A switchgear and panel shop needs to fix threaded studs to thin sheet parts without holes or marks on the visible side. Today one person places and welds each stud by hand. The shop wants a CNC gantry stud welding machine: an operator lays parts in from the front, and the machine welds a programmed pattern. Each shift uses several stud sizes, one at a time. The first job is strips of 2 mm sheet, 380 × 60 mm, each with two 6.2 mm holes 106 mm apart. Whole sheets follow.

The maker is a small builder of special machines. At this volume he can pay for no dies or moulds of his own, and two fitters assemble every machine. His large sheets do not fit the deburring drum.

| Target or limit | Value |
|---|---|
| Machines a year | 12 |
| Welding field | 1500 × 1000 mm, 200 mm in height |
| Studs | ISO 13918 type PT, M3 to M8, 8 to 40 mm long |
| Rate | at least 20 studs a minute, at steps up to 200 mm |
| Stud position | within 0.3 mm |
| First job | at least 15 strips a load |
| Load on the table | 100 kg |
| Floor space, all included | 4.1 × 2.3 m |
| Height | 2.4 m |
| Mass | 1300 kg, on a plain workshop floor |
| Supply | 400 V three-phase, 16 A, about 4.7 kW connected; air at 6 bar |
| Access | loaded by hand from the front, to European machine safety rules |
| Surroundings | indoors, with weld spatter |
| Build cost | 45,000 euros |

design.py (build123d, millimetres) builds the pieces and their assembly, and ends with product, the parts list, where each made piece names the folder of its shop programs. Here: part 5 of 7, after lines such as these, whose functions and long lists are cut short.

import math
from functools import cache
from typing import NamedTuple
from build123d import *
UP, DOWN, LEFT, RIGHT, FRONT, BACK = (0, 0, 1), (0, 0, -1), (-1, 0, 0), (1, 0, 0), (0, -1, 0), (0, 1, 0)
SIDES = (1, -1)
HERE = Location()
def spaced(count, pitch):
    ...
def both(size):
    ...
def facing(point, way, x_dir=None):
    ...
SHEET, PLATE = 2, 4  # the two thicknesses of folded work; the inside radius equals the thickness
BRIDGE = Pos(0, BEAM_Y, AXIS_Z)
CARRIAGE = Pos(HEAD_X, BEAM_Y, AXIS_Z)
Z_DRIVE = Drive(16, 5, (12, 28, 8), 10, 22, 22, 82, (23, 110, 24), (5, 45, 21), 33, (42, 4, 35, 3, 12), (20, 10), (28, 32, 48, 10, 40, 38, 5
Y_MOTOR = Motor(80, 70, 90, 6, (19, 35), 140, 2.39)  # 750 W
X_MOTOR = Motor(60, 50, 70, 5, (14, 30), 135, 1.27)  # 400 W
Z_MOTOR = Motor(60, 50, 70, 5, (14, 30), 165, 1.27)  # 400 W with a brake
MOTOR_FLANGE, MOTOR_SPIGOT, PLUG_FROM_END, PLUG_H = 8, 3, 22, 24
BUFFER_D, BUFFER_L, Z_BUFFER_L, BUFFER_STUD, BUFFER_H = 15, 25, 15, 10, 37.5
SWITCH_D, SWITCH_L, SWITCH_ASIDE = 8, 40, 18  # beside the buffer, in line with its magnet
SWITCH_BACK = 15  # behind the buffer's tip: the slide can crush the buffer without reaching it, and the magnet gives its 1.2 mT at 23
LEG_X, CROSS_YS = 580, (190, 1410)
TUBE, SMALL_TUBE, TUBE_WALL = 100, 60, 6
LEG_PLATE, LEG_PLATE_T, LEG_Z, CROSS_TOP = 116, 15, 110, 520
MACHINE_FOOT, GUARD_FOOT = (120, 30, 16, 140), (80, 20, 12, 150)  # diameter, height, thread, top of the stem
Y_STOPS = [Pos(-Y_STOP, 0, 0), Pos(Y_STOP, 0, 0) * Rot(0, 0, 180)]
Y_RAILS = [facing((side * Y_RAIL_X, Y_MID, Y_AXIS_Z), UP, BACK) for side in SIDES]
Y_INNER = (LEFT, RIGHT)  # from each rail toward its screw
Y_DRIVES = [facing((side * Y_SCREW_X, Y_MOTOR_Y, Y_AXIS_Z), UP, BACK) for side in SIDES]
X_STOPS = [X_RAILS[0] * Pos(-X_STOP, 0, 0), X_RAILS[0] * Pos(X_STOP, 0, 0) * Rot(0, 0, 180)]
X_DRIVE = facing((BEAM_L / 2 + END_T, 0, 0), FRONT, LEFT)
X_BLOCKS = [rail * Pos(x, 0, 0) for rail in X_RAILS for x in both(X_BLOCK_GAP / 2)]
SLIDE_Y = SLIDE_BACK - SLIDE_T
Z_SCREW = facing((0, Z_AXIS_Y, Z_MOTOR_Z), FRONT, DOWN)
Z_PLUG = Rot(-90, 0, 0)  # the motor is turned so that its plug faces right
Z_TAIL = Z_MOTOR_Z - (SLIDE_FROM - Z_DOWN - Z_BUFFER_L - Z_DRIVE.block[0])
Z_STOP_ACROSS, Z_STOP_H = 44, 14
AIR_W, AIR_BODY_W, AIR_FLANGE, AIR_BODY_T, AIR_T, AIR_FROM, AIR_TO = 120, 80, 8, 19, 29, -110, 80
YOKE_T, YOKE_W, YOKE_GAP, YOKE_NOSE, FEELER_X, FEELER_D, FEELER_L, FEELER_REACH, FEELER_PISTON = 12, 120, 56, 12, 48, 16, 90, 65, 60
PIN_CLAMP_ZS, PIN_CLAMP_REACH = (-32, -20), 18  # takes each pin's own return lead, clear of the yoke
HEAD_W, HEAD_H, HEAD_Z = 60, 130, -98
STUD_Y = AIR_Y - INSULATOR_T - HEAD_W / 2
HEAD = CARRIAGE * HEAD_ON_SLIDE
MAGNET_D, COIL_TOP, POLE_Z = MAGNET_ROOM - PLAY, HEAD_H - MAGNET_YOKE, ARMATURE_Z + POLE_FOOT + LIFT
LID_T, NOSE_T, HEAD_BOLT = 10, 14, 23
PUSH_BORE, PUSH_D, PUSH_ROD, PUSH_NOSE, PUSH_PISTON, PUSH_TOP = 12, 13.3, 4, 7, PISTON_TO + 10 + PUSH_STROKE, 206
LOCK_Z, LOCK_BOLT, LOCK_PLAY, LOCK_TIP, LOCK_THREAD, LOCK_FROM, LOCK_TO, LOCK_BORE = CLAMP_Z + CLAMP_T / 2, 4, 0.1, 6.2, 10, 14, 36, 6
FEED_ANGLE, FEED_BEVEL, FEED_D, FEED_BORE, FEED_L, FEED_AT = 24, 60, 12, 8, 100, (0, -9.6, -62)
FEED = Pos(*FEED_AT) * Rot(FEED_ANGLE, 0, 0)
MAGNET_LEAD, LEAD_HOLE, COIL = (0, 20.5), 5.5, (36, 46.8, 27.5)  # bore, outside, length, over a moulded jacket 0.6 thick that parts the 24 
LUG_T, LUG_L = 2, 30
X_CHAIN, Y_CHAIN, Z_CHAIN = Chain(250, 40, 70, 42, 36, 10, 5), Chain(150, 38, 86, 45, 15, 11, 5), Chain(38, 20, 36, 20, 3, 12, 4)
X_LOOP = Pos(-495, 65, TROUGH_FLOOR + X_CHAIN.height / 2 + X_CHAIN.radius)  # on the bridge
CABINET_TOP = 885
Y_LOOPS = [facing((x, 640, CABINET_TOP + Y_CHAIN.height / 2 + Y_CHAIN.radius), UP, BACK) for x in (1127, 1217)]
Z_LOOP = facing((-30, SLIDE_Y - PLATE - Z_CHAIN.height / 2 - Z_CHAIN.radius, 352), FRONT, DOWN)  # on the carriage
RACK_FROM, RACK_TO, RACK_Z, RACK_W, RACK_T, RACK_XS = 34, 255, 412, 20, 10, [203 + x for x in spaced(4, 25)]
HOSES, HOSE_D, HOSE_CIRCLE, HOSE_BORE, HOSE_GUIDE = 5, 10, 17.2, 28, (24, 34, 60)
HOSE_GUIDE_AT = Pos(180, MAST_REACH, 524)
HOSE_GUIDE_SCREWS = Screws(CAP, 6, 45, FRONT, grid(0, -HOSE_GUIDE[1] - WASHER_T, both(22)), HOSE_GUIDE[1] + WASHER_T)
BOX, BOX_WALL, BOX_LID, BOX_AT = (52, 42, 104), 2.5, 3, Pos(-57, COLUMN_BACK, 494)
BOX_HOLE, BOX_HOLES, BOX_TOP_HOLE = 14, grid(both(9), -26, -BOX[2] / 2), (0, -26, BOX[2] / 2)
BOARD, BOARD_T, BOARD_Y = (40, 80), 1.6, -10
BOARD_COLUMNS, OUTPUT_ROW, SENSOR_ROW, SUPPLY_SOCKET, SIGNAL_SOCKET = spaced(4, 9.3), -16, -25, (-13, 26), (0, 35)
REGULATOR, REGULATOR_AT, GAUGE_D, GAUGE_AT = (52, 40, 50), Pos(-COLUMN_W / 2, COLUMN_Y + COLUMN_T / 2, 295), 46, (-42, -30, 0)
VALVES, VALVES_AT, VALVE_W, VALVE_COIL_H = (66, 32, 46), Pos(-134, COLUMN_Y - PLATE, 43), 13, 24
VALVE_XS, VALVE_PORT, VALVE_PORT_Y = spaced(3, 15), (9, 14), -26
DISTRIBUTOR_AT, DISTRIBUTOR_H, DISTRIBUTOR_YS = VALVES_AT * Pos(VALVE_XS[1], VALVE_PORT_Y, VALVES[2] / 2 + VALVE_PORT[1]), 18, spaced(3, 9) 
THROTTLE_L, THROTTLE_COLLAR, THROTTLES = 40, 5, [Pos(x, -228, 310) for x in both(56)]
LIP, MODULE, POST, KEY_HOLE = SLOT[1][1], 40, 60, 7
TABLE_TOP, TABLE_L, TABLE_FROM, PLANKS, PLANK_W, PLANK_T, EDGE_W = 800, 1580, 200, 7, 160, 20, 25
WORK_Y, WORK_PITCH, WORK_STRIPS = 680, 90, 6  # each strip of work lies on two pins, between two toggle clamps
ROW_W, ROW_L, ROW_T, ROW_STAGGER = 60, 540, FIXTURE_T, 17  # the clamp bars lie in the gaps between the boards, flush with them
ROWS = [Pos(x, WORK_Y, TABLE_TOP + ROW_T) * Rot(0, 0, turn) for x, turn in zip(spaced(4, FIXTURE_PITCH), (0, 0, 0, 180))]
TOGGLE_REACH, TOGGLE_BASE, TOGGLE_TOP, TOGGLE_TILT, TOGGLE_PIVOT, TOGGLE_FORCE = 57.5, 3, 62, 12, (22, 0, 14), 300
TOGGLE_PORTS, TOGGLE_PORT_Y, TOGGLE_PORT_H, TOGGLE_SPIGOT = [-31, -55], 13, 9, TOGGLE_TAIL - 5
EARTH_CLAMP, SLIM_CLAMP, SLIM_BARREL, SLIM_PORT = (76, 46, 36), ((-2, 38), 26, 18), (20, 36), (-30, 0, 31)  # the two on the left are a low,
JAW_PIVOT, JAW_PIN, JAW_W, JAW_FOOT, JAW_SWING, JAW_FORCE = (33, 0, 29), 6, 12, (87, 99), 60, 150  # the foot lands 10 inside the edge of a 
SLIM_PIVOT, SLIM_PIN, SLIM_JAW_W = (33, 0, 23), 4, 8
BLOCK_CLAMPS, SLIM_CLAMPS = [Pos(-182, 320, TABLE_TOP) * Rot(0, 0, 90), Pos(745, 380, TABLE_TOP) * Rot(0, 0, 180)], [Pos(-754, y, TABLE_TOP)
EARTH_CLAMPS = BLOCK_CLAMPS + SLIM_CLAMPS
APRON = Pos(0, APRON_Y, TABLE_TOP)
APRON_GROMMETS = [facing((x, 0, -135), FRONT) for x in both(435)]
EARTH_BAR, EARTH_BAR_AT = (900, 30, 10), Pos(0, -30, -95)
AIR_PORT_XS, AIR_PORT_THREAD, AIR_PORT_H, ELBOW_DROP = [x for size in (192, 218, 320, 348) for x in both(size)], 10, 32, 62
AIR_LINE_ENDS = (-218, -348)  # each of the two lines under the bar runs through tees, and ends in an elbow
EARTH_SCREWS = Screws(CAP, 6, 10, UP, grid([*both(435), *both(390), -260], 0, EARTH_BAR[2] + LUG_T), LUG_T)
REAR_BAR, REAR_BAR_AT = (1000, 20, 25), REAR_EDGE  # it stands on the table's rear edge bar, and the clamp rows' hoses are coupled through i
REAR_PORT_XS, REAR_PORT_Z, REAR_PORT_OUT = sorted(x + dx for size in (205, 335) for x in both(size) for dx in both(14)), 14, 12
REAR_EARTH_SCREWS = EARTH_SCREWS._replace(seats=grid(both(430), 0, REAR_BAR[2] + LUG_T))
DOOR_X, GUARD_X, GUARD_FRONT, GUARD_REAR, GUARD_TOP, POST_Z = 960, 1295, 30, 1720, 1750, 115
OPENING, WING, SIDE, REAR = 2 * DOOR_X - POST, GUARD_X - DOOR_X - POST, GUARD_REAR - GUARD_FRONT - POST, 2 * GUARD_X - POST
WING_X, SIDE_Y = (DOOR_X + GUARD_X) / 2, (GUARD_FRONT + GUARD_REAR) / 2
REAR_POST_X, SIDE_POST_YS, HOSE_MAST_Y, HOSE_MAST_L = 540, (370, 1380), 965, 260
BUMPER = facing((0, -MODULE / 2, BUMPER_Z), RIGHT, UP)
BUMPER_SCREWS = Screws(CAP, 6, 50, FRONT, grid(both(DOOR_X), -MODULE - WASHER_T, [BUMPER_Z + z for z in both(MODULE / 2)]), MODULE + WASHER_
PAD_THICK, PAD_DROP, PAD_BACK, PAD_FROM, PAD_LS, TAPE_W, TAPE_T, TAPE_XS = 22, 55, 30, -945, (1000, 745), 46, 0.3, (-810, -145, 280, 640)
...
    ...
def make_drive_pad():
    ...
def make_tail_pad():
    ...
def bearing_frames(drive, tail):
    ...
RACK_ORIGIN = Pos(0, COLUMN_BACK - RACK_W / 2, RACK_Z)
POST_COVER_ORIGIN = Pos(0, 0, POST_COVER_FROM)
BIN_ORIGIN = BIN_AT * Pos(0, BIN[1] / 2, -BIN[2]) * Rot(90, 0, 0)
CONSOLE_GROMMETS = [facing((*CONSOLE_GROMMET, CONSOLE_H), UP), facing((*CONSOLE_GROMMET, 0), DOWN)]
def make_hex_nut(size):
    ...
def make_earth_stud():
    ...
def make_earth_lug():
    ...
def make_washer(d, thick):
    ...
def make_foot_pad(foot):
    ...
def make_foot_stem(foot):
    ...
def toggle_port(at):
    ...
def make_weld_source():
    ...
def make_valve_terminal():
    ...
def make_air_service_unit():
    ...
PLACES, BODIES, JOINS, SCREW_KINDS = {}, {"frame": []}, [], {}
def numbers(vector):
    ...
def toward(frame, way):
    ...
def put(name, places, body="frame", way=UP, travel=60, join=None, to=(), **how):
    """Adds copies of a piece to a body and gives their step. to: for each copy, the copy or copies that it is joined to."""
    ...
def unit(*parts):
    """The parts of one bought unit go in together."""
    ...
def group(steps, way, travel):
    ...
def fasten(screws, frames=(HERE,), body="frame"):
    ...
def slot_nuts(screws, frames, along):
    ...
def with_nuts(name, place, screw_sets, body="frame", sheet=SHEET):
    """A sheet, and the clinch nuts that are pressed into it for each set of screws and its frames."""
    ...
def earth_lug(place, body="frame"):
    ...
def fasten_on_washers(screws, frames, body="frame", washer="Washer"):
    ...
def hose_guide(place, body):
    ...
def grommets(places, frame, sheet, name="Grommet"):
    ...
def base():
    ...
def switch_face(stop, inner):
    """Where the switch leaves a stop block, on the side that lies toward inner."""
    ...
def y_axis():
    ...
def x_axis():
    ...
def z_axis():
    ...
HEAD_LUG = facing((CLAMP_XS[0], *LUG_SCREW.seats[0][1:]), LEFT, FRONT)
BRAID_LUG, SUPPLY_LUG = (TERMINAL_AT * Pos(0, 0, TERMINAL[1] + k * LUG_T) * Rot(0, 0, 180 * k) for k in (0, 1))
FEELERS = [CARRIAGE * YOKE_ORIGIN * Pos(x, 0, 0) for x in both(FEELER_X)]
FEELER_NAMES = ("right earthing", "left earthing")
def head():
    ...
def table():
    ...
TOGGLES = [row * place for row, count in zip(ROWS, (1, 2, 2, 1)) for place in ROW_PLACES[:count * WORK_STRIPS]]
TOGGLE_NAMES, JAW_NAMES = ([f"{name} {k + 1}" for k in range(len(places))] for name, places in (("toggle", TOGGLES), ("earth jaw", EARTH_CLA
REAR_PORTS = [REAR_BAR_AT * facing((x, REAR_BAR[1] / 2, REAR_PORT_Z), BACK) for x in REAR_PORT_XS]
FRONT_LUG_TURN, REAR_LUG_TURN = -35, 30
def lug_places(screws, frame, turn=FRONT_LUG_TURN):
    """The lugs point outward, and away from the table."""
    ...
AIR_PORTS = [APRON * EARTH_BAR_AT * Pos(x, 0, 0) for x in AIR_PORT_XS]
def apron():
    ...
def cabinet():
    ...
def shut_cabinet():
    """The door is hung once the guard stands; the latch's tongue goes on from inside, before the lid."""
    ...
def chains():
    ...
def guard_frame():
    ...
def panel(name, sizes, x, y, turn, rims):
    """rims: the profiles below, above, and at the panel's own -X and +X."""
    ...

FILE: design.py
def guard_skin():
    rear_rails, end_x = ["Rear foot rail-1", "Rear head rail-1"], (REAR_POST_X + MODULE + REAR / 2) / 2
    bay = (GUARD_REAR - GUARD_FRONT - POST - BAY_PANEL.width) / 2
    steps = (slot_nuts(GUARD_EARTH_SCREW, [GUARD_EARTH], BACK) + earth_lug(GUARD_EARTH) + fasten(GUARD_EARTH_SCREW, [GUARD_EARTH])
             + panel("Bay panel", BAY_PANEL, GUARD_X, SIDE_Y - bay, 90, ["Side foot rail-1", "Side rail-1", "Front post-1", "Side post-1"])
             + panel("Bay panel", BAY_PANEL, GUARD_X, SIDE_Y + bay, 90, ["Side foot rail-1", "Side rail-1", "Side post-2", "Rear post-1"])
             + panel("Sill panel", SILL_PANEL, GUARD_X, SIDE_Y, 90, ["Side foot rail-1", None, "Side post-1", "Side post-2"])
             + panel("Rear panel", REAR_PANEL, 0, GUARD_REAR, 180, [*rear_rails, "Mullion-1", "Mullion-2"])
             + panel("Rear end panel", REAR_END_PANEL, end_x, GUARD_REAR, 180, [*rear_rails, "Rear post-1", "Mullion-1"])
             + panel("Rear end panel", REAR_END_PANEL, -end_x, GUARD_REAR, 180, [*rear_rails, "Mullion-2", "Rear post-2"])
             + panel("Side panel", SIDE_PANEL, GUARD_X, SIDE_Y, 90, ["Side rail-1", "Side rail-2", "Front post-1", "Rear post-1"])
             + panel("Side panel", SIDE_PANEL, -GUARD_X, SIDE_Y, -90, ["Side rail-3", "Side rail-4", "Rear post-2", "Front post-2"])
             + panel("Low side panel", LOW_SIDE_PANEL, -GUARD_X, SIDE_Y, -90, ["Side foot rail-2", "Side rail-3", "Rear post-2", "Front post-2"])
             + panel("Skirt", SKIRT, 0, GUARD_FRONT, 0, ["Front rail-1", "Front rail-2", "Door post-2", "Door post-1"]))
    for k, side in enumerate(SIDES):
        posts, low, high = [f"Door post-{k + 1}", f"Front post-{k + 1}"][::side], f"Wing rail-{2 * k + 1}", f"Wing rail-{2 * k + 2}"
        steps += panel("Low wing panel", LOW_WING_PANEL, side * WING_X, GUARD_FRONT, 0, [low, high, *posts]) + panel("Wing panel", WING_PANEL, side * WING_X, GUARD_FRONT, 0, [high, f"Wing head rail-{k + 1}", *posts])
    steps += slot_nuts(BUMPER_SCREWS, [HERE], UP) + put("Bumper rail", [BUMPER], way=FRONT) + fasten_on_washers(BUMPER_SCREWS, [HERE], washer="Large washer")
    steps += slot_nuts(GAP_COVER_SCREWS, [GAP_COVER_AT], BACK) + put("Gap cover", [GAP_COVER_AT], way=RIGHT, travel=60) + fasten(GAP_COVER_SCREWS, [GAP_COVER_AT])
    for name, place, screws in (("Air service unit", SERVICE_AT, SERVICE_SCREWS), ("Dump valve", DUMP_AT, DUMP_SCREWS)):
        steps += slot_nuts(screws, [place], BACK) + put(name, [place], way=RIGHT) + fasten(screws, [place])
    for name, x in zip(("Edge pad", "Short edge pad"), (PAD_FROM, PAD_FROM + PAD_LS[0])):
        steps += put(name, [PAD_CORNER * Pos(x, 0, 0)], way=FRONT, join="glue", to=["Bumper rail-1"])
    steps += put("Tape band", [PAD_CORNER * Pos(x, 0, 0) for x in TAPE_XS], way=FRONT, join="glue", to=["Edge pad-1"] * 2 + ["Short edge pad-1"] * 2)
    for side, name, post_at, screws, curtain_screws in zip(SIDES, ("Right post cover", "Left post cover"), DOOR_POSTS, POST_COVER_SCREWS, CURTAIN_SCREWS):
        cover = put(name, [post_at * POST_COVER_ORIGIN]) + put("Light curtain", [post_at * Pos(side * CURTAIN[0] / 2, POST_COVER_Y + SHEET, CURTAIN_FROM)], way=BACK, travel=20) + fasten(curtain_screws, [post_at])
        steps += slot_nuts(screws, [post_at], RIGHT) + group(cover, FRONT, 100) + fasten(screws, [post_at])
    on_rails = [CONDUIT_PLATE_SCREWS._replace(seats=[seat]) for seat in CONDUIT_PLATE_SCREWS.seats]
    return (steps + slot_nuts(on_rails[0], [CONDUIT_AT], RIGHT) + slot_nuts(on_rails[1], [CONDUIT_AT], BACK) + put("Conduit plate", [CONDUIT_AT]) + fasten(CONDUIT_PLATE_SCREWS, [CONDUIT_AT]) + gland(CONDUIT_AT * Pos(0, 0, SHEET))
            + slot_nuts(HOSE_GUIDE_SCREWS, [MAST_GUIDE], UP) + hose_guide(MAST_GUIDE, "frame")
            + slot_nuts(SOUNDER_SCREWS, [SOUNDER_AT], BACK) + unit(put("Sounder", [SOUNDER_AT], way=LEFT), put("Sounder front", [SOUNDER_AT])) + fasten(SOUNDER_SCREWS, [SOUNDER_AT]))


MAST_GUIDE = Pos(GUARD_X, HOSE_MAST_Y - MODULE / 2, GUARD_TOP + HOSE_MAST_L - HOSE_GUIDE[2] / 2 - 10)
BUTTON_PLACES = {name: [CONSOLE * facing((x, 0, z), FRONT, RIGHT) for x, z in places] for name, places in BUTTONS.items()}


def gland(place):
    return put("Conduit gland", [place], way=toward(place, UP), travel=20) + put("Gland nut", [place * Pos(0, 0, -SHEET)], way=toward(place, DOWN), travel=14)

def console():
    roots, straps, box = [Pos(*root) for root in ARM_ROOTS], [CONSOLE * strap for strap in STRAPS], CONSOLE * MONITOR_BOX
    front, back, cnc, keypad = toward(CONSOLE, FRONT), toward(CONSOLE, BACK), [CONSOLE * CNC_AT], [CONSOLE * KEYPAD_AT]
    heels = [CONSOLE * heel for heel in HEELS]
    (foot, top), (shelf_foot, shelf_top) = strut_screws(STRUT_RUN), strut_screws(SHELF_STRUT_RUN)
    steps = (put("Strut", [root * strut_place(STRUT_RUN) for root in roots], way=RIGHT) + fasten(foot, roots) + fasten(top, roots)
             + put("Shelf strut", [SHELF_STRUT_ROOT * strut_place(SHELF_STRUT_RUN)], way=RIGHT) + fasten(shelf_foot, [SHELF_STRUT_ROOT])
             + slot_nuts(SHELF_SCREWS, [SHELF_AT], RIGHT) + put("Shelf", [SHELF_AT]) + fasten(SHELF_SCREWS, [SHELF_AT]) + fasten(shelf_top, [SHELF_STRUT_ROOT])
             + slot_nuts(FEEDER_PLATE_SCREWS, [FEEDER_AT], RIGHT) + put("Feeder plate", [FEEDER_AT]) + fasten(FEEDER_PLATE_SCREWS, [FEEDER_AT]) + put("Stud feeder", [FEEDER_AT]) + fasten(FEEDER_SCREWS, [FEEDER_AT]))
    case = (with_nuts("Console case", CONSOLE, [(STRAP_SCREWS, straps), (STAY_SCREW, straps[1:]), (HEEL_SCREWS, heels), (bezel_screws(CNC), cnc), (bezel_screws(KEYPAD), keypad)])
            + grommets(CONSOLE_GROMMETS, CONSOLE, "Console case-1")
            + unit(put("CNC panel", cnc, way=front, travel=80), put("CNC screen", cnc, join="glue", to=["CNC panel-1"]), put("CNC keys", cnc)) + fasten(bezel_screws(CNC), cnc)
            + unit(put("Machine panel", keypad, way=front), put("Machine keys", keypad)) + fasten(bezel_screws(KEYPAD), keypad)
            + put("Stop label", BUTTON_PLACES["Stop button"], way=front, travel=10, join="glue", to=["Console case-1"]))
    for name, places in BUTTON_PLACES.items():
        case += put(name, places, way=front, travel=30) + put("Contact block", places, way=back, travel=25)
    monitor = (with_nuts("Monitor case", box, [(STRAP_TOP_SCREWS, straps)]) + grommets(CONSOLE_GROMMETS[1:], box, "Monitor case-1") + gland(box * MONITOR_GLAND)
               + unit(put("Monitor", [box], way=toward(box, BACK), travel=8), put("Monitor glass", [box])) + fasten(MONITOR_SCREWS, [box]))
    for strap, heel in zip(straps, heels):
        case += put("Console strap", [strap], way=toward(strap, RIGHT)) + put("Console heel", [heel], way=toward(heel, RIGHT))
    case += fasten(STRAP_SCREWS, straps) + fasten(HEEL_SCREWS, heels) + group(monitor, UP, 100) + fasten(STRAP_TOP_SCREWS, straps)
    for name, frame, height in (("Console back", CONSOLE, CONSOLE_H), ("Monitor back", box, MONITOR_H)):
        case += group(with_nuts(name, frame, [(screws, [frame]) for screws in back_screws(height)]), toward(frame, BACK), 30) + [step for screws in back_screws(height) for step in fasten(screws, [frame])]
    return (steps + group(case, UP, 100) + fasten(HEEL_FOOT_SCREWS, heels) + slot_nuts(STAY_ROOT_SCREWS, [STAY_ROOT], UP)
            + put("Lower stay", [STAY_ROOT], way=front) + put("Console stay", [STAY_ROOT], way=front) + fasten(STAY_ROOT_SCREWS, [STAY_ROOT]) + fasten(STAY_SCREW, straps[1:])
            + put("Stud bin", [CONSOLE * BIN_ORIGIN], way=front, travel=120) + fasten(BIN_SCREWS, [CONSOLE * BIN_AT])
            + put("Keyboard", [KEYBOARD_AT], way=FRONT, travel=200, join="rests", to=["Shelf-1"]))


ORDER = base() + y_axis() + cabinet() + table() + x_axis() + z_axis() + head() + guard_frame() + shut_cabinet() + chains() + apron() + guard_skin() + console()


# ================================================================ Cables and hoses
ORANGE, GREY_LEAD, BLACK_LEAD, BLUE, RED, CREAM, EARTH = "#d8662a plastic", "#77797b plastic", "black rubber", "#3fb0e0 plastic", "#8c2434 plastic", "#efe3c0 plastic", "#9cb82e plastic"
FRAMES = {"frame": HERE, "door": HERE, "bridge": BRIDGE, "carriage": CARRIAGE, "z slide": CARRIAGE, "head": HEAD, "piston": HEAD, **dict.fromkeys(FEELER_NAMES, HEAD), **dict(zip(JAW_NAMES, EARTH_CLAMPS))}


def via(body, *points, frame=None):
    """Points that a cable passes, from the datum of their body."""
    return [(body, ((frame or FRAMES[body]) * Pos(*point)).position, None) for point in points]


def end(body, point, way, frame=None):
    """A point where the cable has a set direction: a plug, a hole, or the end of a straight run."""
    frame = frame or FRAMES[body]
    return [(body, (frame * Pos(*point)).position, Vector(toward(frame, way)))]


def back(stations):
    return [(body, point, way and -way) for body, point, way in reversed(stations)]


def cable(d, finish, stations):
    points = [point for _, point, _ in stations]
    ways = [way or points[min(k + 1, len(points) - 1)] - points[max(k - 1, 0)] for k, (_, _, way) in enumerate(stations)]
    return {"d": d, "finish": finish, "through": [[body, [round(v, 1) for v in point], numbers(way.normalized())] for (body, point, _), way in zip(stations, ways)]}


def through_chain(chain, loop, fixed, moving, across, out):
    radius = chain.radius + out
    turns = [(math.sin(math.radians(angle)), math.cos(math.radians(angle))) for angle in range(0, 181, 45)]
    return (end(fixed, (chain.fixed_links * chain.pitch, across, -radius), LEFT, loop)
            + [station for sin, cos in turns for station in end(moving, (-radius * sin, across, -radius * cos), (-cos, 0, sin), loop)]
            + end(moving, (chain.moving_links * chain.pitch, across, radius), RIGHT, loop))


def through_grommet(place, slot, way=DOWN):
    """Slot 0 is the middle, 1 to 7 lie round it. DOWN leads into the box, but out through the cabinet floor."""
    across, turn = 11.5 * bool(slot), 2 * math.pi * slot / 7
    return [station for z in (12, -14)[::-way[2]] for station in end("frame", (across * math.cos(turn), across * math.sin(turn), z), way, place)]


def gear_end(name, k=0, side=1, depth=30, along=0):
    """Leaves a terminal on the top (1) or the underside (-1) of a piece of switchgear."""
    return end("frame", (depth, along, side * GEAR[name][0][1] / 2), (0, 0, side), CABINET * gear_places(name)[k])


def link(d, finish, start, stop, rise=30):
    """A wire inside the cabinet, in a bow from terminal to terminal."""
    (_, a, a_way), (_, b, b_way) = start[0], stop[0]
    run = (b - a).normalized()
    bows = via("frame", a + a_way * rise + run * 18, b + b_way * rise - run * 18) if (b - a).length > 90 else via("frame", (a + b) / 2 + a_way * rise)
    return cable(d, finish, start + bows + back(stop))


WALL_WAY, CONSOLE_WAY, FRONT_WAY, REAR_WAY, LID_WAY = [CABINET * place for places in CABINET_ENTRIES.values() for place in places]
LOOM_Y, LOOM_Z = CROSS_YS[0] + TUBE / 2 + 10, CROSS_TOP - 30  # the cables under the table are tied along the cross beams
REAR_LOOM_Y = CROSS_YS[1] + TUBE / 2 + 10


def out_front(slot):
    """From the cabinet floor to the loom on the front cross beam."""
    return through_grommet(FRONT_WAY, slot, DOWN) + via("frame", (1110, 330, LOOM_Z - 45 - 3 * slot)) + end("frame", (1000, LOOM_Y, LOOM_Z - 9 * slot), LEFT)


def out_rear(slot):
    return through_grommet(REAR_WAY, slot, DOWN) + via("frame", (1130, 1525, LOOM_Z - 45 - 3 * slot)) + end("frame", (1020, REAR_LOOM_Y, LOOM_Z - 9 * slot), LEFT)


def up_to_bridge(slot, across):
    """Through the cabinet lid and along the inner Y chain."""
    x, y, _ = LID_WAY.position
    return through_grommet(LID_WAY, slot, UP) + via("frame", (x - across / 2, y - 35, CABINET_TOP + 42)) + through_chain(Y_CHAIN, Y_LOOPS[0], "frame", "bridge", across, -3)


def round_the_cabinet(across):
    """Weld cables and air stay out of the cabinet: up behind its rear end, over the lid, and along the outer Y chain."""
    x = Y_LOOPS[1].position.X - across
    return (via("frame", (x - 110, 1665, 430)) + end("frame", (x, 1665, 620), UP) + end("frame", (x, 1665, 820), UP) + end("frame", (x, 1580, CABINET_TOP + 16), FRONT)
            + through_chain(Y_CHAIN, Y_LOOPS[1], "frame", "bridge", across, -3))


def on_to_carriage(stations, lane):
    """From the end of a Y chain along the X chain."""
    return stations + via("bridge", (stations[-1][1].X - 25, 50 + lane, 102)) + through_chain(X_CHAIN, BRIDGE * X_LOOP, "bridge", "carriage", lane, -6)


def over_mast(lane):
    """From the end of the X chain back over the top of the mast."""
    return via("carriage", (84 + lane / 2, 40 + lane, 606), (62 + lane / 3, -18 + lane / 2, 602), (0, -48 + lane / 3, 602))


def under_mast(lane):
    """From the end of the X chain in a turn under the top of the mast, and down behind its web."""
    return via("carriage", (96, 56 + lane, 588), (92, 24 + lane, 542))


def free_run(body, x, y, top=300):
    """Beside the Z chain a lead has no tie and rides with its end; the bow above it rolls, and takes up the whole travel."""
    return end(body, (x, y, top), DOWN, CARRIAGE)


def bow_and_run(x, y, radius, crest=455):
    """From its last tie, on the column's side, a weld lead rises in a bow before it goes down to the head."""
    turns = [(math.sin(math.radians(angle)), math.cos(math.radians(angle))) for angle in (45, 90, 135)]
    return [station for sin, cos in turns for station in end("z slide", (x, y + radius * (1 + cos), crest - radius * (1 - sin)), (0, -sin, cos))] + free_run("head", x, y, crest - radius)


def from_inputs(k):
    return gear_end("IO module", side=-1, depth=34, along=14 * k - 55)


def plug_of(motor, frame, body):
    return end(body, (PLUG_FROM_END - motor.length, 0, motor.flange / 2 + PLUG_H), DOWN, frame)


def switch_end(body, face, out=BUFFER_L - SWITCH_BACK):
    return end(body, (out - SWITCH_L, 0, 0), RIGHT, face)


def from_amplifier(k):
    return gear_end("Servo amplifier", k, depth=110)


def under_the_guard(y, way=RIGHT):
    return end("frame", (GUARD_X, y, 170), way)


def down_the_wall(k):
    """Behind the rear side post, where the cabinet door does not swing."""
    return end("frame", (GUARD_X + 38, 1424 + 12 * k, 940), DOWN) + end("frame", (GUARD_X + 38, 1424 + 12 * k, 260), DOWN)


def to_feeder(k):
    """Under the guard's foot rail and up to the back of the feeder."""
    y = 1560 + 12 * k
    return via("frame", (1215, y, 320)) + under_the_guard(y) + via("frame", (1400, y + 120, 290), (1480 + 12 * k, 1850, 700), (1540 + 20 * k, 1840, 935)) + end("frame", (20 * k, 200, 70), FRONT, FEEDER_AT)


def earth_leads():
    def lug(place, lift=EARTH_STUD_FLANGE, body="frame"):
        return end(body, (EARTH_LUG_L, 0, lift + 2.6), LEFT, place)

    def terminal(along):
        return gear_end("Terminal row", side=-1, along=along)

    return [cable(4, EARTH, stations) for stations in (
        end("frame", (-30, 0, -14), LEFT, CABINET * on_face(INLET_AT)) + via("frame", (1195, 1265, 590), (1120, 1130, 548)) + back(terminal(-60)),
        terminal(-45) + via("frame", (1110, 1080, 552), (1230, 900, 535), (1215, 640, 545), (1205, 480, 548), (1215, 490, 585)) + via("door", (1245, 545, 578), (1268, 548, 598)) + lug(DOOR_EARTH, body="door"),
        terminal(65) + via("frame", (1085, 1215, 550)) + lug(FLOOR_EARTH),
        terminal(55) + via("frame", (1075, 1300, 555), (1150, 1490, 570)) + through_grommet(REAR_WAY, 7) + via("frame", (1150, 1490, 460)) + lug(BASE_EARTH),
        back(lug(BASE_EARTH)) + via("frame", (1165, 1485, 420), (1262, 1500, 330)) + lug(GUARD_EARTH, 0))]


def power_cables():
    isolator = CABINET * on_face(ISOLATOR_AT)
    wires = [link(8, BLACK_LEAD, gear_end("Circuit breaker", 0, -1), gear_end("Line filter", 0, -1), 38), link(6, BLACK_LEAD, gear_end("Line filter"), gear_end("Contactor", 0), 35),
             link(6, BLACK_LEAD, gear_end("Contactor", 0, -1), gear_end("Contactor", 1, -1), 25), link(6, BLACK_LEAD, gear_end("Line filter", depth=55), gear_end("Power supply", depth=55), 35),
             link(4, RED, gear_end("Power supply", depth=85), gear_end("Safety relay", depth=85), 55), link(4, RED, gear_end("Safety relay", depth=50), gear_end("Contactor", 1, depth=50), 25),
             link(4, RED, gear_end("Safety relay", depth=25), gear_end("IO module", depth=25, along=-40)), link(4, GREY_LEAD, gear_end("IO module", depth=40, along=-20), gear_end("Servo amplifier", 3, depth=70), 65),
             link(6, BLACK_LEAD, gear_end("Contactor", 1, depth=20), gear_end("Servo amplifier", 3, depth=20), 60), link(4, RED, gear_end("Safety relay", depth=70), gear_end("Contactor", 0, depth=65), 40),
             link(6, BLACK_LEAD, gear_end("Circuit breaker", 0, -1, 55), gear_end("Terminal row", side=-1, along=-25), 28),
             link(5, RED, gear_end("Safety relay", depth=100, along=-14), gear_end("Servo amplifier", 3, depth=135, along=12), 60),  # quick stop and safe torque off
             link(6, BLACK_LEAD, gear_end("Contactor", 1, -1, 55), gear_end("Circuit breaker", 1, depth=55), 26)]
    for k in range(3):
        wires += [link(d, finish, gear_end("Servo amplifier", k, depth=depth, along=12), gear_end("Servo amplifier", k + 1, depth=depth, along=-12), 24) for d, finish, depth in ((6, BLACK_LEAD, 40), (4, GREY_LEAD, 85), (5, RED, 135))]
    return wires + [
        cable(12, BLACK_LEAD, end("frame", (-30, 0, 0), LEFT, CABINET * on_face(INLET_AT)) + via("frame", (1190, 1315, 655), (1195, 1330, 695)) + end("frame", (-40, 0, -22), UP, isolator)),
        cable(8, BLACK_LEAD, end("frame", (-55, 0, 0), LEFT, isolator) + via("frame", (1172, 1240, 750), (1168, 1020, 715), (1110, 956, 705)) + back(gear_end("Circuit breaker", 0, depth=45))),
        cable(5, RED, gear_end("Safety relay", side=-1, depth=100, along=14) + via("frame", (1150, 1130, 650), (1165, 1470, 610)) + out_rear(6) + end("frame", (390, REAR_LOOM_Y, LOOM_Z - 54), LEFT)
              + via("frame", (220, REAR_LOOM_Y, 380), (60, 1300, 360)) + end("frame", (40, SOURCE[1] / 2, 120), FRONT, SOURCE_AT)),  # the weld source's release
        cable(5, RED, gear_end("Safety relay", side=-1, depth=100, along=-14) + via("frame", (1200, 930, 585), (1195, 440, 612)) + through_grommet(FRONT_WAY, 0) + via("frame", (1170, 520, 300), (1180, 1250, 230)) + under_the_guard(1460)
              + back(down_the_wall(3)) + via("frame", (1345, 1380, 1085), (1348, 960, 1140), (1351, 895, 1135)) + end("frame", (SERVICE_PORT[0], -17, SERVICE_PORT[1] + 70), DOWN, DUMP_AT)),
        cable(4, RED, gear_end("Safety relay", side=-1, depth=65) + via("frame", (1170, 930, 555), (1180, 440, 590)) + out_front(6) + via("frame", (430, LOOM_Y + 10, 460), (375, 225, 555))
              + end("frame", (65, 15, 35), LEFT, VALVE_TERMINAL_AT)),
        cable(5, GREY_LEAD, from_inputs(5) + via("frame", (1120, 1260, 660), (1157, 1500, 600)) + through_grommet(REAR_WAY, 0) + to_feeder(1)),
        cable(4, RED, gear_end("Power supply", side=-1, depth=90) + via("frame", (1150, 770, 575), (1190, 520, 565), (1205, 465, 610), (1225, 500, 640)) + via("door", (1248, 570, 600)) + end("door", (-25, 0, -FAN / 2), UP, CABINET * on_door(FAN_AT))),
        cable(10, BLACK_LEAD, gear_end("Circuit breaker", 1, -1) + via("frame", (1100, 1080, 545), (1150, 1460, 580)) + out_rear(1) + end("frame", (450, REAR_LOOM_Y, LOOM_Z - 9), LEFT) + via("frame", (300, REAR_LOOM_Y, 395), (170, 1300, 360)) + end("frame", (150, SOURCE[1] / 2, 120), FRONT, SOURCE_AT)),
        cable(6, GREY_LEAD, from_inputs(8) + via("frame", (1110, 1290, 670), (1150, 1490, 600)) + out_rear(2) + end("frame", (420, REAR_LOOM_Y, LOOM_Z - 18), LEFT) + via("frame", (260, REAR_LOOM_Y, 390), (110, 1300, 360)) + end("frame", (90, SOURCE[1] / 2, 120), FRONT, SOURCE_AT)),
        cable(8, BLACK_LEAD, gear_end("Terminal row", side=-1, along=40) + via("frame", (1110, 1270, 560), (1160, 1480, 580)) + through_grommet(REAR_WAY, 3) + to_feeder(0))]


def motor_cables():
    return [
        cable(9, ORANGE, from_amplifier(0) + via("frame", (1140, 470, 825), (1100, 320, 730)) + back(through_grommet(WALL_WAY, 0)) + via("frame", (920, 240, 725), (825, 190, 755)) + plug_of(Y_MOTOR, Y_DRIVES[0], "frame")),
        cable(9, ORANGE, from_amplifier(1) + via("frame", (1165, 540, 835), (1160, 400, 760)) + out_front(1) + end("frame", (-600, LOOM_Y, LOOM_Z - 9), LEFT) + via("frame", (-690, LOOM_Y, 570), (-720, 215, 720), (-765, 190, 755))
              + plug_of(Y_MOTOR, Y_DRIVES[1], "frame")),
        cable(9, ORANGE, from_amplifier(2) + via("frame", (1160, 720, 840), (1150, 1330, 800)) + up_to_bridge(1, -28) + via("bridge", (1150, 60, 75), (1125, 75, -20), (1115, 10, -68), (1150, -70, -55), (1185, -90, -15))
              + plug_of(X_MOTOR, BRIDGE * X_DRIVE, "bridge")),
        cable(9, ORANGE, from_amplifier(3) + via("frame", (1140, 790, 840), (1125, 1330, 800)) + on_to_carriage(up_to_bridge(3, -8), 27) + via("carriage", (100, 72, 596), (112, 10, 570), (100, -76, 544)) + plug_of(Z_MOTOR, CARRIAGE * Z_SCREW * Z_PLUG, "carriage"))]


def signal_cables():
    y_switches = [switch_face(rail * stop, inner) for rail, inner in zip(Y_RAILS, Y_INNER) for stop in Y_STOPS]
    x_switches = [switch_face(BRIDGE * stop, DOWN) for stop in X_STOPS]
    box_right, box_left = BOX_HOLES
    box, z_ends = CARRIAGE * BOX_AT, [CARRIAGE * Z_SCREW * place * Pos(Z_DRIVE.block[0], -Z_STOP_ACROSS, Z_STOP_H) for place in bearing_frames(Z_DRIVE, Z_TAIL)]

    def socket(x, z):
        return end("carriage", (x, BOARD_Y - BOARD_T - 5, z), FRONT, box)

    def from_box(row, column, hole_at, slot):
        """From a socket of the head board, out through one of five places in a bush."""
        x, y = hole_at[0] + 3.5 * math.cos(2 * math.pi * slot / 5), hole_at[1] + 3.5 * math.sin(2 * math.pi * slot / 5)
        return (socket(BOARD_COLUMNS[column], row) + via("carriage", ((BOARD_COLUMNS[column] + x) / 2, y - 4, row - 9), frame=box)
                + end("carriage", (x, y, hole_at[2] + 7), DOWN, box) + end("carriage", (x, y, hole_at[2] - 6), DOWN, box))

    def down_z_chain(across):
        return via("carriage", (-66, -128, 392), (-62, -158, 295), (-45, -160, 273)) + through_chain(Z_CHAIN, CARRIAGE * Z_LOOP, "carriage", "z slide", across, -2)

    def forward(k):
        return from_inputs(k) + via("frame", (1130, 1060, 570), (1215, 900, 545 + 5 * k), (1215, 440, 560 + 5 * k))

    def rearward(k):
        return from_inputs(k) + via("frame", (1110, 1240, 675), (1150, 1480, 610))

    def to_lid(k):
        return gear_end("IO module", along=15 * k + 10) + via("frame", (1085, 1240, 830), (1115, 1350, 810))

    def to_curtain(side):
        x = side * DOOR_X
        return via("frame", (x + side * 42, 85, 110), (x + side * 26, 18, 80)) + end("frame", (x, 7, 125), UP) + end("frame", (x, 7, 420), UP) + via("frame", (x + side * 6, -35, 470)) + end("frame", (side * CURTAIN[0] / 2, POST_COVER_Y + 18, CURTAIN_FROM), UP, DOOR_POSTS[SIDES.index(side)])

    leads = [(4, forward(0) + via("frame", (1150, 300, 650)) + back(through_grommet(WALL_WAY, 2)) + via("frame", (905, 262, 688)) + switch_end("frame", y_switches[0])),
             (4, rearward(6) + through_grommet(REAR_WAY, 4) + via("frame", (1080, 1600, 470), (950, 1696, 600), (895, 1712, 672)) + switch_end("frame", y_switches[1])),
             (4, forward(1) + out_front(2) + end("frame", (-860, LOOM_Y, LOOM_Z - 18), LEFT) + via("frame", (-935, 255, 560), (-895, 270, 675)) + switch_end("frame", y_switches[2])),
             (4, rearward(7) + out_rear(5) + end("frame", (-800, REAR_LOOM_Y, LOOM_Z - 45), LEFT) + via("frame", (-935, 1620, 530), (-930, 1698, 630), (-890, 1712, 675)) + switch_end("frame", y_switches[3])),
             (4, to_lid(0) + up_to_bridge(5, 28) + via("bridge", (1075, 22, 101)) + end("bridge", (1025, 14, 97), LEFT) + end("bridge", (-1025, 14, 97), LEFT) + via("bridge", (-1048, -8, 97), (-1040, -58, 99), (-1026, -76, 85), (-1004, -62, 62), (-960, -36, 54)) + switch_end("bridge", x_switches[0])),
             (4, to_lid(1) + up_to_bridge(6, 20) + via("bridge", (1090, 18, 101), (1050, -12, 98), (1028, -60, 99), (1017, -76, 85), (1000, -62, 62), (960, -36, 54)) + switch_end("bridge", x_switches[1])),
             (7, to_lid(2) + on_to_carriage(up_to_bridge(0, 8), 18.5) + over_mast(18.5) + via("carriage", (-44, -84, 588)) + end("carriage", Vector(BOX_TOP_HOLE) + Vector(2, 0, 0), DOWN, box) + back(socket(*SIGNAL_SOCKET))),
             (4, gear_end("Safety relay", depth=100, along=14) + via("frame", (1145, 1140, 845), (1135, 1330, 812)) + on_to_carriage(up_to_bridge(2, -18), -28) + over_mast(-28) + via("carriage", (-52, -92, 582))
              + end("carriage", Vector(BOX_TOP_HOLE) - Vector(3.5, 0, 0), DOWN, box) + via("carriage", (-8, -28, 34), frame=box) + back(socket(*SUPPLY_SOCKET))),
             (4, from_box(SENSOR_ROW, 0, box_left, 1) + via("carriage", (-66, -106, 405), (-66, -122, 368)) + switch_end("carriage", z_ends[0], Z_BUFFER_L - SWITCH_BACK)),
             (4, from_box(SENSOR_ROW, 1, box_right, 2) + via("carriage", (-40, -80, 408), (25, -75, 401), (62, -78, 399), (69, -92, 350), (70, -96, 100), (72, -96, -180), (68, -101, -214), (51, -119, -220)) + switch_end("carriage", z_ends[1], Z_BUFFER_L - SWITCH_BACK)),
             *[(3, from_box(OUTPUT_ROW, k + 1, *way_out) + via("carriage", (-68 + 3.5 * k, -80, 410), (-78 + 3.5 * k, -54, 345), (-86 + 3.5 * k, -54, 255), (-102 + 3.5 * k, -84, 165))
                + end("carriage", (x, -5, VALVES[2] / 2 + VALVE_COIL_H), DOWN, CARRIAGE * VALVES_AT))
               for k, (x, way_out) in enumerate(zip(VALVE_XS, ((box_left, 0), (box_left, 4), (box_right, 4))))],
             (4, from_box(OUTPUT_ROW, 0, box_left, 3) + down_z_chain(-9) + via("z slide", (-41, -236, 72)) + via("head", (-42, 2, 150), (-36, 24, 160), (-14, 26, 170)) + end("head", (*MAGNET_LEAD, HEAD_H + LID_T), DOWN) + end("head", (*MAGNET_LEAD, COIL_TOP), DOWN)),
             (4, from_box(SENSOR_ROW, 2, box_right, 3) + down_z_chain(-3) + via("z slide", (-36, -258, 72)) + via("head", (-46, -102, 120), (-60, -98, 52), (-54, -60, 30)) + end("head", (-34, 0, FEED_L - 3), RIGHT, HEAD * FEED)),
             (3, from_box(SENSOR_ROW, 3, box_right, 0) + down_z_chain(3) + via("z slide", (-38, -242, 94), (-57, -228, 96), (-52, -196, 108), (-16, -168, 110)) + end("z slide", (0, SLIDE_Y - 14, AIR_TO), DOWN)),
             (4, gear_end("IO module", along=55) + via("frame", (1090, 1270, 820), (1120, 1370, 815)) + through_grommet(LID_WAY, 4, UP) + via("frame", (1135, 1445, 925), (1175, 1560, 925), (1245, 1660, 975))
              + end("frame", (1268, 1683, 1100), UP) + end("frame", (1268, 1683, 1600), UP) + via("frame", (1262, 1650, 1668)) + end("frame", (-SOUNDER[0] / 2, SOUNDER[1] / 2, -SOUNDER_DROP - SOUNDER_SEAM / 2), FRONT, SOUNDER_AT)),
             (6, forward(2) + out_front(3) + via("frame", (420, LOOM_Y + 10, 480), (370, 215, 555)) + end("frame", (65, 0, 35), LEFT, VALVE_TERMINAL_AT)),
             (5, gear_end("Safety relay", side=-1, depth=95) + via("frame", (1190, 930, 570), (1205, 440, 590)) + through_grommet(FRONT_WAY, 4) + via("frame", (1080, 240, 250)) + to_curtain(1)),
             (5, gear_end("Safety relay", side=-1, depth=80) + via("frame", (1180, 930, 560), (1200, 440, 600)) + through_grommet(FRONT_WAY, 5) + via("frame", (1060, 200, 280)) + end("frame", (850, 56, 230), LEFT) + end("frame", (-850, 56, 230), LEFT) + to_curtain(-1))]
    return [cable(d, BLACK_LEAD if d < 6 else GREY_LEAD, stations) for d, stations in leads]


def console_cables():
    box = CONSOLE * MONITOR_BOX
    arch = via("frame", (1236, 100, 1870), (1330, 100, 1940), (1600, 100, 2002), (1850, 85, 2040), (1950, 66, 2010))
    conduit = end("frame", (0, 0, 10), UP, CONDUIT_AT) + arch + end("frame", (0, 0, 8), DOWN, box * MONITOR_GLAND)

    def to_console(slot):
        return (back(through_grommet(CONSOLE_WAY, slot)) + via("frame", (1222, 92, 850)) + end("frame", (0, 0, -780), UP, CONDUIT_AT) + conduit + end("frame", (-20, 90, 250), DOWN, box)
                + through_grommet(box * CONSOLE_GROMMETS[1], slot, UP) + through_grommet(CONSOLE * CONSOLE_GROMMETS[0], slot))

    def contacts(x, z):
        return via("frame", (x, 49, z), frame=CONSOLE)

    buttons = sorted(place for name, places in BUTTONS.items() if name != "Stop button" for place in places)
    return [cable(CONDUIT_D, BLACK_LEAD, conduit),
            cable(10, GREY_LEAD, gear_end("IO module", depth=12, along=-55) + via("frame", (1120, 1040, 860), (1225, 850, 850), (1225, 300, 830)) + to_console(0) + via("frame", (20, 105, 420), frame=CONSOLE) + end("frame", (60, CNC[2], 0), FRONT, CONSOLE * CNC_AT)),
            cable(6, RED, gear_end("Safety relay", depth=100) + via("frame", (1170, 1000, 840), (1235, 850, 835), (1235, 300, 815)) + to_console(2) + via("frame", (-60, 115, 300), (-100, 90, 110), frame=CONSOLE) + contacts(*BUTTONS["Stop button"][0])),
            cable(6, BLACK_LEAD, end("frame", (-60, CNC[2], 20), BACK, CONSOLE * CNC_AT) + via("frame", (-30, 105, 420), frame=CONSOLE) + back(through_grommet(CONSOLE * CONSOLE_GROMMETS[0], 5)) + through_grommet(box * CONSOLE_GROMMETS[1], 5)
                  + via("frame", (20, 90, 120), frame=box) + end("frame", (40, 34, 160), FRONT, box)),
            cable(6, GREY_LEAD, end("frame", (120, CNC[2], -50), BACK, CONSOLE * CNC_AT) + via("frame", (120, 100, 220), frame=CONSOLE) + end("frame", (34, KEYPAD[2], 0), FRONT, CONSOLE * KEYPAD_AT)),
            cable(4, GREY_LEAD, end("frame", (-100, KEYPAD[2], 0), BACK, CONSOLE * KEYPAD_AT) + via("frame", (-40, 85, 130), (-90, 62, 125), frame=CONSOLE)
                  + [station for x in sorted({x for x, _ in buttons}, reverse=True) for z in sorted((z for at, z in buttons if at == x), reverse=x in (-152, -155, -235)) for station in contacts(x, z)]),
            cable(4, BLACK_LEAD, end("frame", (0, CNC[2], -60), BACK, CONSOLE * CNC_AT) + via("frame", (0, 108, 200), frame=CONSOLE) + through_grommet(CONSOLE * CONSOLE_GROMMETS[1], 0, UP) + via("frame", (30, 75, -58), frame=CONSOLE)
                  + end("frame", (0, KEYBOARD[1] / 2, 8), FRONT, KEYBOARD_AT))]

def weld_cables():
    front, rear = lug_places(EARTH_SCREWS, APRON * EARTH_BAR_AT), lug_places(REAR_EARTH_SCREWS, REAR_BAR_AT, REAR_LUG_TURN)

    def lug(place, body="frame"):
        return end(body, (LUG_L - 2, 0, 5), LEFT, place)

    def socket(x):
        return end("frame", (x, -SOURCE[1] / 2 - 20, 60), FRONT, SOURCE_AT)

    def jaw(k):
        return end(JAW_NAMES[k], (JAW_PIVOT[0] + 12, 0, JAW_PIVOT[2] + JAW_PIN), (-0.6, 0, 1))

    def slim_jaw(k, side):
        return end(JAW_NAMES[k], (SLIM_PIVOT[0] + 14, side * SLIM_JAW_W / 2, SLIM_PIVOT[2]), (0, side, 0))

    def pin_return(k, across, lane, way_down):
        """Each earthing pin has a lead of its own, so that the two move apart freely."""
        x, step = SIDES[k] * (FEELER_X + PIN_CLAMP_REACH), 12 * (k + 1)
        return (socket(-150) + via("frame", (-60 - step, 452 - step, 305), (400 + step / 2, 518 - step, 300 + step), (720 + step, 900, 330 + step / 2), (860 + step, 1500, 350)) + on_to_carriage(round_the_cabinet(across), lane)
                + under_mast(lane) + via("carriage", *way_down) + bow_and_run(x, STUD_Y + 4, 34) + end("head", (x, 0, 20), DOWN) + end(FEELER_NAMES[k], (x - SIDES[k] * FEELER_X, 0, PIN_CLAMP_ZS[1] - 5), DOWN, FEELERS[k]))

    returns = [socket(x) + via("frame", (side * 200 - 60, 420, 330), (side * 425, 290, 600)) + back(through_grommet(APRON * APRON_GROMMETS[k], 0)) + via("frame", (side * 465, 62, 668), (side * 490, 52, 700)) + lug(front[k])
               for k, (side, x) in enumerate(zip(SIDES, (-90, -150)))]
    returns += [socket(-90) + via("frame", (-20, 500, 275), (300, 560, 330), (540, 1200, 560), (575, 1385, 730), (525, 1385, 815)) + lug(rear[0]),
                jaw(0) + via("frame", (-190, 315, 872), (-220, 250, 866), (-330, 130, 835), (-425, 85, 790), (-400, 40, 735), (-340, 35, 712), (-312, 48, 718)) + lug(front[4]),
                jaw(1) + via("frame", (741, 365, 876), (761, 310, 872), (640, 130, 850), (540, 70, 785), (455, 45, 735)) + lug(front[2]),
                slim_jaw(2, -1) + via("frame", (-725, 310, 820), (-795, 190, 816), (-819, 100, 795), (-789, 80, 660), (-687, 75, 580), (-564, 70, 621), (-498, 60, 725), (-450, 50, 738)) + lug(front[3]),
                slim_jaw(3, 1) + via("frame", (-690, 1325, 822), (-600, 1372, 822), (-510, 1370, 828)) + lug(rear[1])]
    supply = (socket(-30) + via("frame", (40, 470, 290), (400, 520, 300), (720, 900, 330), (860, 1500, 350)) + on_to_carriage(round_the_cabinet(0), -9) + under_mast(-9)
              + via("carriage", (25, -25, 508), (-42, -38, 462), (-74, -66, 424), (-86, -110, 416)) + bow_and_run(-80, -242, 50) + via("head", (-66, -20, 190)) + lug(HEAD * SUPPLY_LUG, "head"))
    braid = back(lug(HEAD * BRAID_LUG, "head")) + via("head", (-62, -30, 0)) + via("piston", (-58, -52, -24), (-34, -46, -29)) + lug(HEAD * HEAD_LUG, "piston")
    pins = [pin_return(0, -16, 10.5, [(48, -32, 488), (62, -46, 415), (74, -80, 382), (76, -122, 390)]), pin_return(1, -27, 2, [(22, -14, 500), (-48, -34, 454), (-78, -70, 408), (-74, -120, 400)])]
    return [cable(12, BLACK_LEAD, supply), cable(8, BLACK_LEAD, braid)] + [cable(8, BLACK_LEAD, stations) for stations in pins] + [cable(10, BLACK_LEAD, stations) for stations in returns]


def air_hoses():
    valves, regulator, tee_z = CARRIAGE * VALVES_AT, CARRIAGE * REGULATOR_AT, AIR_PORTS[0].position.Z - ELBOW_DROP

    def port(x):
        return end("frame", (0, 0, EARTH_BAR[2] + AIR_PORT_H), UP, AIR_PORTS[AIR_PORT_XS.index(x)])

    def clamp(k):
        return end("frame", (-EARTH_CLAMP[0] / 2 - 16, 0, 22), RIGHT, EARTH_CLAMPS[k])

    def slim_clamp(k):
        return end("frame", SLIM_PORT, DOWN, SLIM_CLAMPS[k])

    def terminal(k):
        return end("frame", (spaced(6, 22)[k], 20, 60), UP, VALVE_TERMINAL_AT)

    def up_the_left(k):
        """The hoses from the valves are tied up the left of the Z unit, side by side."""
        y = -172 - 4.5 * k
        return via("carriage", (-112, y + 34, 140), (-76, y, 205)) + end("carriage", (-69, y, 280), UP) + end("carriage", (-69, y, 345), UP)

    def from_valve(k, dy, lane):
        return end("carriage", (VALVE_XS[k], VALVE_PORT_Y + dy, VALVES[2] / 2 + VALVE_PORT[1]), UP, valves) + up_the_left(lane)

    def from_distributor(k):
        return end("carriage", (0, DISTRIBUTOR_YS[k], DISTRIBUTOR_H), UP, CARRIAGE * DISTRIBUTOR_AT) + up_the_left(k + 2)

    def over_the_top(side, lane):
        """Across the face of the motor, or in a short bow on the left."""
        crest = 452 + 4.5 * lane
        return via("z slide", (-46, -150, crest - 22), (0, -146, crest), (46, -152, crest - 22)) if side > 0 else via("z slide", (-64, -192, crest - 54), (-58, -208, crest - 38), (-56, -226, crest - 56))

    def to_air_slide(lane, z):
        return (from_valve(0, 6 * lane - 3, lane) + over_the_top(1, lane) + free_run("z slide", 57, -196 - 4.5 * lane) + via("z slide", (66 + 4 * lane, -180, z + 34), (70 + 4 * lane, -166, z + 12))
                + end("z slide", (AIR_BODY_W / 2 + 14, SLIDE_Y - 13.5, z), LEFT))

    def to_pin(k):
        throttle = [station for z in both(THROTTLE_L / 2) for station in end("head", (0, 0, z), DOWN, CARRIAGE * THROTTLES[k])]
        return from_distributor(2 * k) + over_the_top(SIDES[k], 2) + throttle + via("head", (SIDES[k] * 56, -2, 185)) + end("head", (0, 0, FEELER_L + 14), DOWN, FEELERS[k])

    def air_unit(place, y):
        return end("frame", (SERVICE_PORT[0], y, SERVICE_PORT[1]), BACK, place)

    def switched(k):
        """From the dump valve down the outside of the wall."""
        return end("frame", (SERVICE_PORT[0] + 12 * (k - 1), DUMP_L / 2, SERVICE_PORT[1]), BACK, DUMP_AT) + via("frame", (1336 + 4 * k, 1340, 1025 + 12 * k)) + down_the_wall(k)

    def along_the_bar(k, slot):
        return terminal(k) + via("frame", (345 - 10 * (5 - k), 205, 650 - 10 * (5 - k)), (425, 160, 655 - 12 * (5 - k))) + back(through_grommet(APRON * APRON_GROMMETS[0], slot))

    hoses = [(8, end("frame", (1650, 325, 4), LEFT) + via("frame", (1400, 325, 130), (1342, 325, 700), (1340, 335, 945), (1351, 500, 1028)) + air_unit(SERVICE_AT, -SERVICE_L / 2)),
             (8, air_unit(SERVICE_AT, SERVICE_L / 2) + air_unit(DUMP_AT, -DUMP_L / 2)),
             (8, switched(0) + under_the_guard(1424, LEFT) + via("frame", (1160, 1250, 210), (1060, 800, 260), (700, 420, 400), (380, 330, 540)) + end("frame", (40, 35, 20), FRONT, VALVE_TERMINAL_AT)),
             (8, switched(1) + under_the_guard(1436, LEFT) + via("frame", (1120, 1470, 220), (1020, 1600, 320)) + on_to_carriage(round_the_cabinet(20), -20) + under_mast(-20)
              + via("carriage", (25, -38, 520), (-52, -54, 482), (-92, -60, 410)) + end("carriage", (-35, 8, REGULATOR[2] / 2 + 14), DOWN, regulator)),
             (8, switched(2)[:-1] + via("frame", (1345, 1470, 560), (1440, 1700, 440), (1520, 1865, 720), (1585, 1845, 935)) + end("frame", (40, 200, 70), FRONT, FEEDER_AT)),
             (6, end("carriage", (-27, -8, -REGULATOR[2] / 2 - 12), DOWN, regulator) + via("carriage", (-110, -118, 208), (-102, -112, 140)) + end("carriage", (VALVES[0] / 2 - 5, -5, VALVES[2] / 2 + VALVE_PORT[1]), DOWN, valves)),
             (4, to_air_slide(0, 65)), (4, to_air_slide(1, 45)), (4, to_pin(0)), (4, to_pin(1)),
             (4, from_distributor(1) + over_the_top(-1, 0) + free_run("head", -73, -224) + via("head", (-68, 14, 150), (-62, 24, 30))
              + via("piston", (-40, LOCK_TO - 4, LOCK_Z + 2)) + end("piston", (-LOCK_THREAD / 2 - 1, LOCK_TO - 4, LOCK_Z), RIGHT)),
             (4, end("carriage", (VALVE_XS[2], VALVE_PORT_Y, VALVES[2] / 2 + VALVE_PORT[1]), UP, valves) + via("carriage", (-104, -134, 140), (-66, -158, 215), (-32, -160, 262))
              + through_chain(Z_CHAIN, CARRIAGE * Z_LOOP, "carriage", "z slide", 9, -2) + via("z slide", (-21, -246, 76)) + via("head", (-14, -44, 158), (2, -52, 168), (4, -38, 194))
              + end("piston", (0, -PUSH_D / 2, PUSH_TOP - 6), BACK)),
             (8, along_the_bar(5, 5) + via("frame", (410, 82, tee_z + 3)) + end("frame", (363, 85, tee_z), LEFT) + end("frame", (AIR_LINE_ENDS[0], 85, tee_z), LEFT)),
             (8, along_the_bar(4, 3) + via("frame", (412, 78, tee_z - 12)) + end("frame", (363, 85, tee_z - 12), LEFT) + end("frame", (-235, 85, tee_z - 12), LEFT)
              + end("frame", (-305, 85, tee_z), LEFT) + end("frame", (AIR_LINE_ENDS[1], 85, tee_z), LEFT)),
             (6, port(-192) + via("frame", (-215, 95, 794), (-180, 60, 745), (-130, 55, 690), (-100, 60, 730), (-150, 110, 815), (-180, 200, 828)) + clamp(0)),
             (6, port(320) + via("frame", (335, 88, 815), (410, 100, 855), (640, 170, 860), (790, 290, 838), (815, 355, 826)) + clamp(1)),
             (6, port(-348) + via("frame", (-372, 82, 805), (-456, 80, 852), (-566, 80, 818), (-612, 80, 706), (-708, 80, 674), (-801, 80, 728), (-850, 95, 830), (-812, 270, 852), (-788, 355, 858)) + slim_clamp(0)),
             (6, port(348) + via("frame", (380, 90, 800), (600, 125, 812), (850, 190, 812), (900, 205, 778), (780, 280, 755), (560, 300, 670), (240, 360, 670), (-700, 1280, 690), (-775, 1372, 765), (-783, 1340, 835), (-784, 1282, 856)) + slim_clamp(1))]
    return [cable(d, BLUE, stations) for d, stations in hoses] + [hose for k in range(len(ROWS)) for hose in clamp_hoses(k)]


def clamp_hoses(k):
    """Two hoses come from the bar's own valve, through the rear bar and along the gap beside a fixture board, and hop from cylinder to cylinder."""
    x, bar_y = ROWS[k].position.X, REAR_BAR_AT.position.Y
    clamps = [clamp for clamp in TOGGLES if abs(clamp.position.X - x) < 1]
    hoses = []
    for n, at in enumerate(TOGGLE_PORTS):
        port, lane = REAR_PORTS[2 * k + n], x + 6 * n - 3
        port_x, mouth = port.position.X, (toggle_port(at) * Pos(0, 0, 1)).position
        hops = sorted(((clamp * Pos(point)).position for clamp in clamps for point in (mouth, (mouth.X, -3, TOGGLE_TOP + 3 * n))), key=lambda point: -point.Y)  # each bow clears an open spindle
        stations = (end("frame", (spaced(6, 22)[k], 20 * n - 10, 60), UP, VALVE_TERMINAL_AT) + via("frame", (200, 300, 670), (port_x, 1250, 680 - 8 * n), (port_x, bar_y + 62, 775))
                    + [station for z in (REAR_PORT_OUT, -REAR_BAR[1] - REAR_PORT_OUT) for station in end("frame", (0, 0, z), DOWN, port)])
        if abs(port_x - x) > ROW_W:
            side = math.copysign(1, x)
            stations += end("frame", (port_x + side * 30, bar_y - 42 - 5 * side * (0.5 - n), TABLE_TOP + 5), (side, 0, 0)) + end("frame", (lane - side * 30, bar_y - 42 - 5 * side * (0.5 - n), TABLE_TOP + 3), (side, 0, 0))
        else:
            stations += via("frame", ((port_x + lane) / 2, bar_y - 48, TABLE_TOP + 16))
        stations += end("frame", (lane, bar_y - 90, TABLE_TOP + 3), FRONT) + end("frame", (lane, WORK_Y + ROW_L / 2 + 70, TABLE_TOP + 3), FRONT) + via("frame", (lane, WORK_Y + ROW_L / 2 + 20, TABLE_TOP + 66))
        hoses.append(cable(4, BLACK_LEAD, stations + via("frame", *hops[:-1 if hops[-1].Z > hops[-2].Z else None])))
    return hoses


def feed_hoses():
    """One hose joins the separator to the head. Those for other threads are parked at both ends; one is plugged in when the bowl and the head's change parts are set for it."""
    hoses = []
    for k, lane in enumerate(spaced(HOSES, 12)):
        turn = 2 * math.pi * (k + 0.5) / HOSES
        across, up = -HOSE_CIRCLE / 2 * math.sin(turn + math.pi / 2), HOSE_CIRCLE / 2 * math.cos(turn + math.pi / 2)
        bundle, in_guide = Vector(0.7 * up, across, 0.7 * up), (across - HOSE_GUIDE[1] / 2, up)
        wide = via("frame", (1790, 1050 + lane, 1800), (1660, 960, 2010 + lane), (1480, 928 + across, 1980 + up)) if k > 2 else via("frame", (1620 + 2 * lane, 1080, 1650), (1500 + lane, 950 + across, 1945 + up))
        stations = (end("frame", [FEEDER_OUTLET, *FEEDER_PARK][k], UP, FEEDER_AT) + wide
                    + [station for x in both(HOSE_GUIDE[0] / 2) for station in end("frame", (x, *in_guide), LEFT, MAST_GUIDE)]
                    + via("frame", *[Vector(point) + bundle for point in ((1025, 980, 1925), (860, 1050, 1726), (995, 1120, 1537))])
                    + via("bridge", Vector(1160, 60, 235) + bundle, (1110, 65 + lane, 127)) + through_chain(X_CHAIN, BRIDGE * X_LOOP, "bridge", "carriage", lane, 7)
                    + [station for x in both(-HOSE_GUIDE[0] / 2) for station in end("carriage", (x, *in_guide), RIGHT, CARRIAGE * HOSE_GUIDE_AT)])
        if k:
            out = spaced(HOSES - 1, 11)[::-1][k - 1]
            stations += (via("carriage", (335, 55 + out, 445 - out / 2), (434, -99 + out / 2, 407 - out), (484 + out / 2, -260 - out, 511), (384, -171, 636 + out), (252 - 1.5 * out, -84, 566 + out))
                         + end("carriage", (RACK_XS[k - 1], 0, RACK_T / 2 + 28), DOWN, CARRIAGE * RACK_ORIGIN))
        else:
            stations += via("carriage", (317, 35, 417), (304, -75, 286), (146, -240, 135)) + via("head", (30, -110, 130)) + end("head", (0, 0, FEED_L + 16), DOWN, HEAD * FEED)
        hoses.append(cable(HOSE_D, CREAM, stations))
    return hoses


CABLES = power_cables() + earth_leads() + motor_cables() + signal_cables() + console_cables() + weld_cables() + air_hoses() + feed_hoses()

if __name__ == "__main__":
    assembly = Compound(children=[
        *[place * make_cross_beam() for place in PLACES["Cross beam"]],  # Cross beam
        *[place * make_y_beam() for place in PLACES["Y beam"]],  # Y beam
        *[place * make_leg() for place in PLACES["Leg"]],  # Leg
        *[place * make_leg_plate() for place in PLACES["Leg plate"]],  # Leg plate
        *[place * make_stretcher() for place in PLACES["Stretcher"]],  # Stretcher
        *[place * make_shelf_bearer() for place in PLACES["Shelf bearer"]],  # Shelf bearer
        *[place * make_bearer_post() for place in PLACES["Bearer post"]],  # Bearer post
        *[place * make_table_bearer() for place in PLACES["Table bearer"]],  # Table bearer
        *[place * make_drive_pad() for place in PLACES["Drive pad"]],  # Drive pad
        *[place * make_tail_pad() for place in PLACES["Tail pad"]],  # Tail pad
        *[place * make_rail_seat() for place in PLACES["Rail seat"]],  # Rail seat
        *[place * make_earth_stud() for place in PLACES["Earth stud"]],  # Earth stud
        *[place * make_earth_lug() for place in PLACES["Earth lug"]],  # Earth lug
        *[place * make_washer(11, TOOTHED_T) for place in PLACES["Toothed washer"]],  # Toothed washer
        *[place * make_hex_nut(6) for place in PLACES["Nut M6"]],  # Nut M6
        *[place * make_foot_stem(MACHINE_FOOT) for place in PLACES["Machine foot stem"]],  # Machine foot stem
        *[place * make_foot_pad(MACHINE_FOOT) for place in PLACES["Machine foot"]],  # Machine foot
        *[place * make_hex_nut(16) for place in PLACES["Nut M16"]],  # Nut M16
        *[place * make_weld_source() for place in PLACES["Weld source"]],  # Weld source
        *[place * make_valve_terminal() for place in PLACES["Valve terminal"]],  # Valve terminal
        *[place * make_air_service_unit() for place in PLACES["Air service unit"]],  # Air service unit
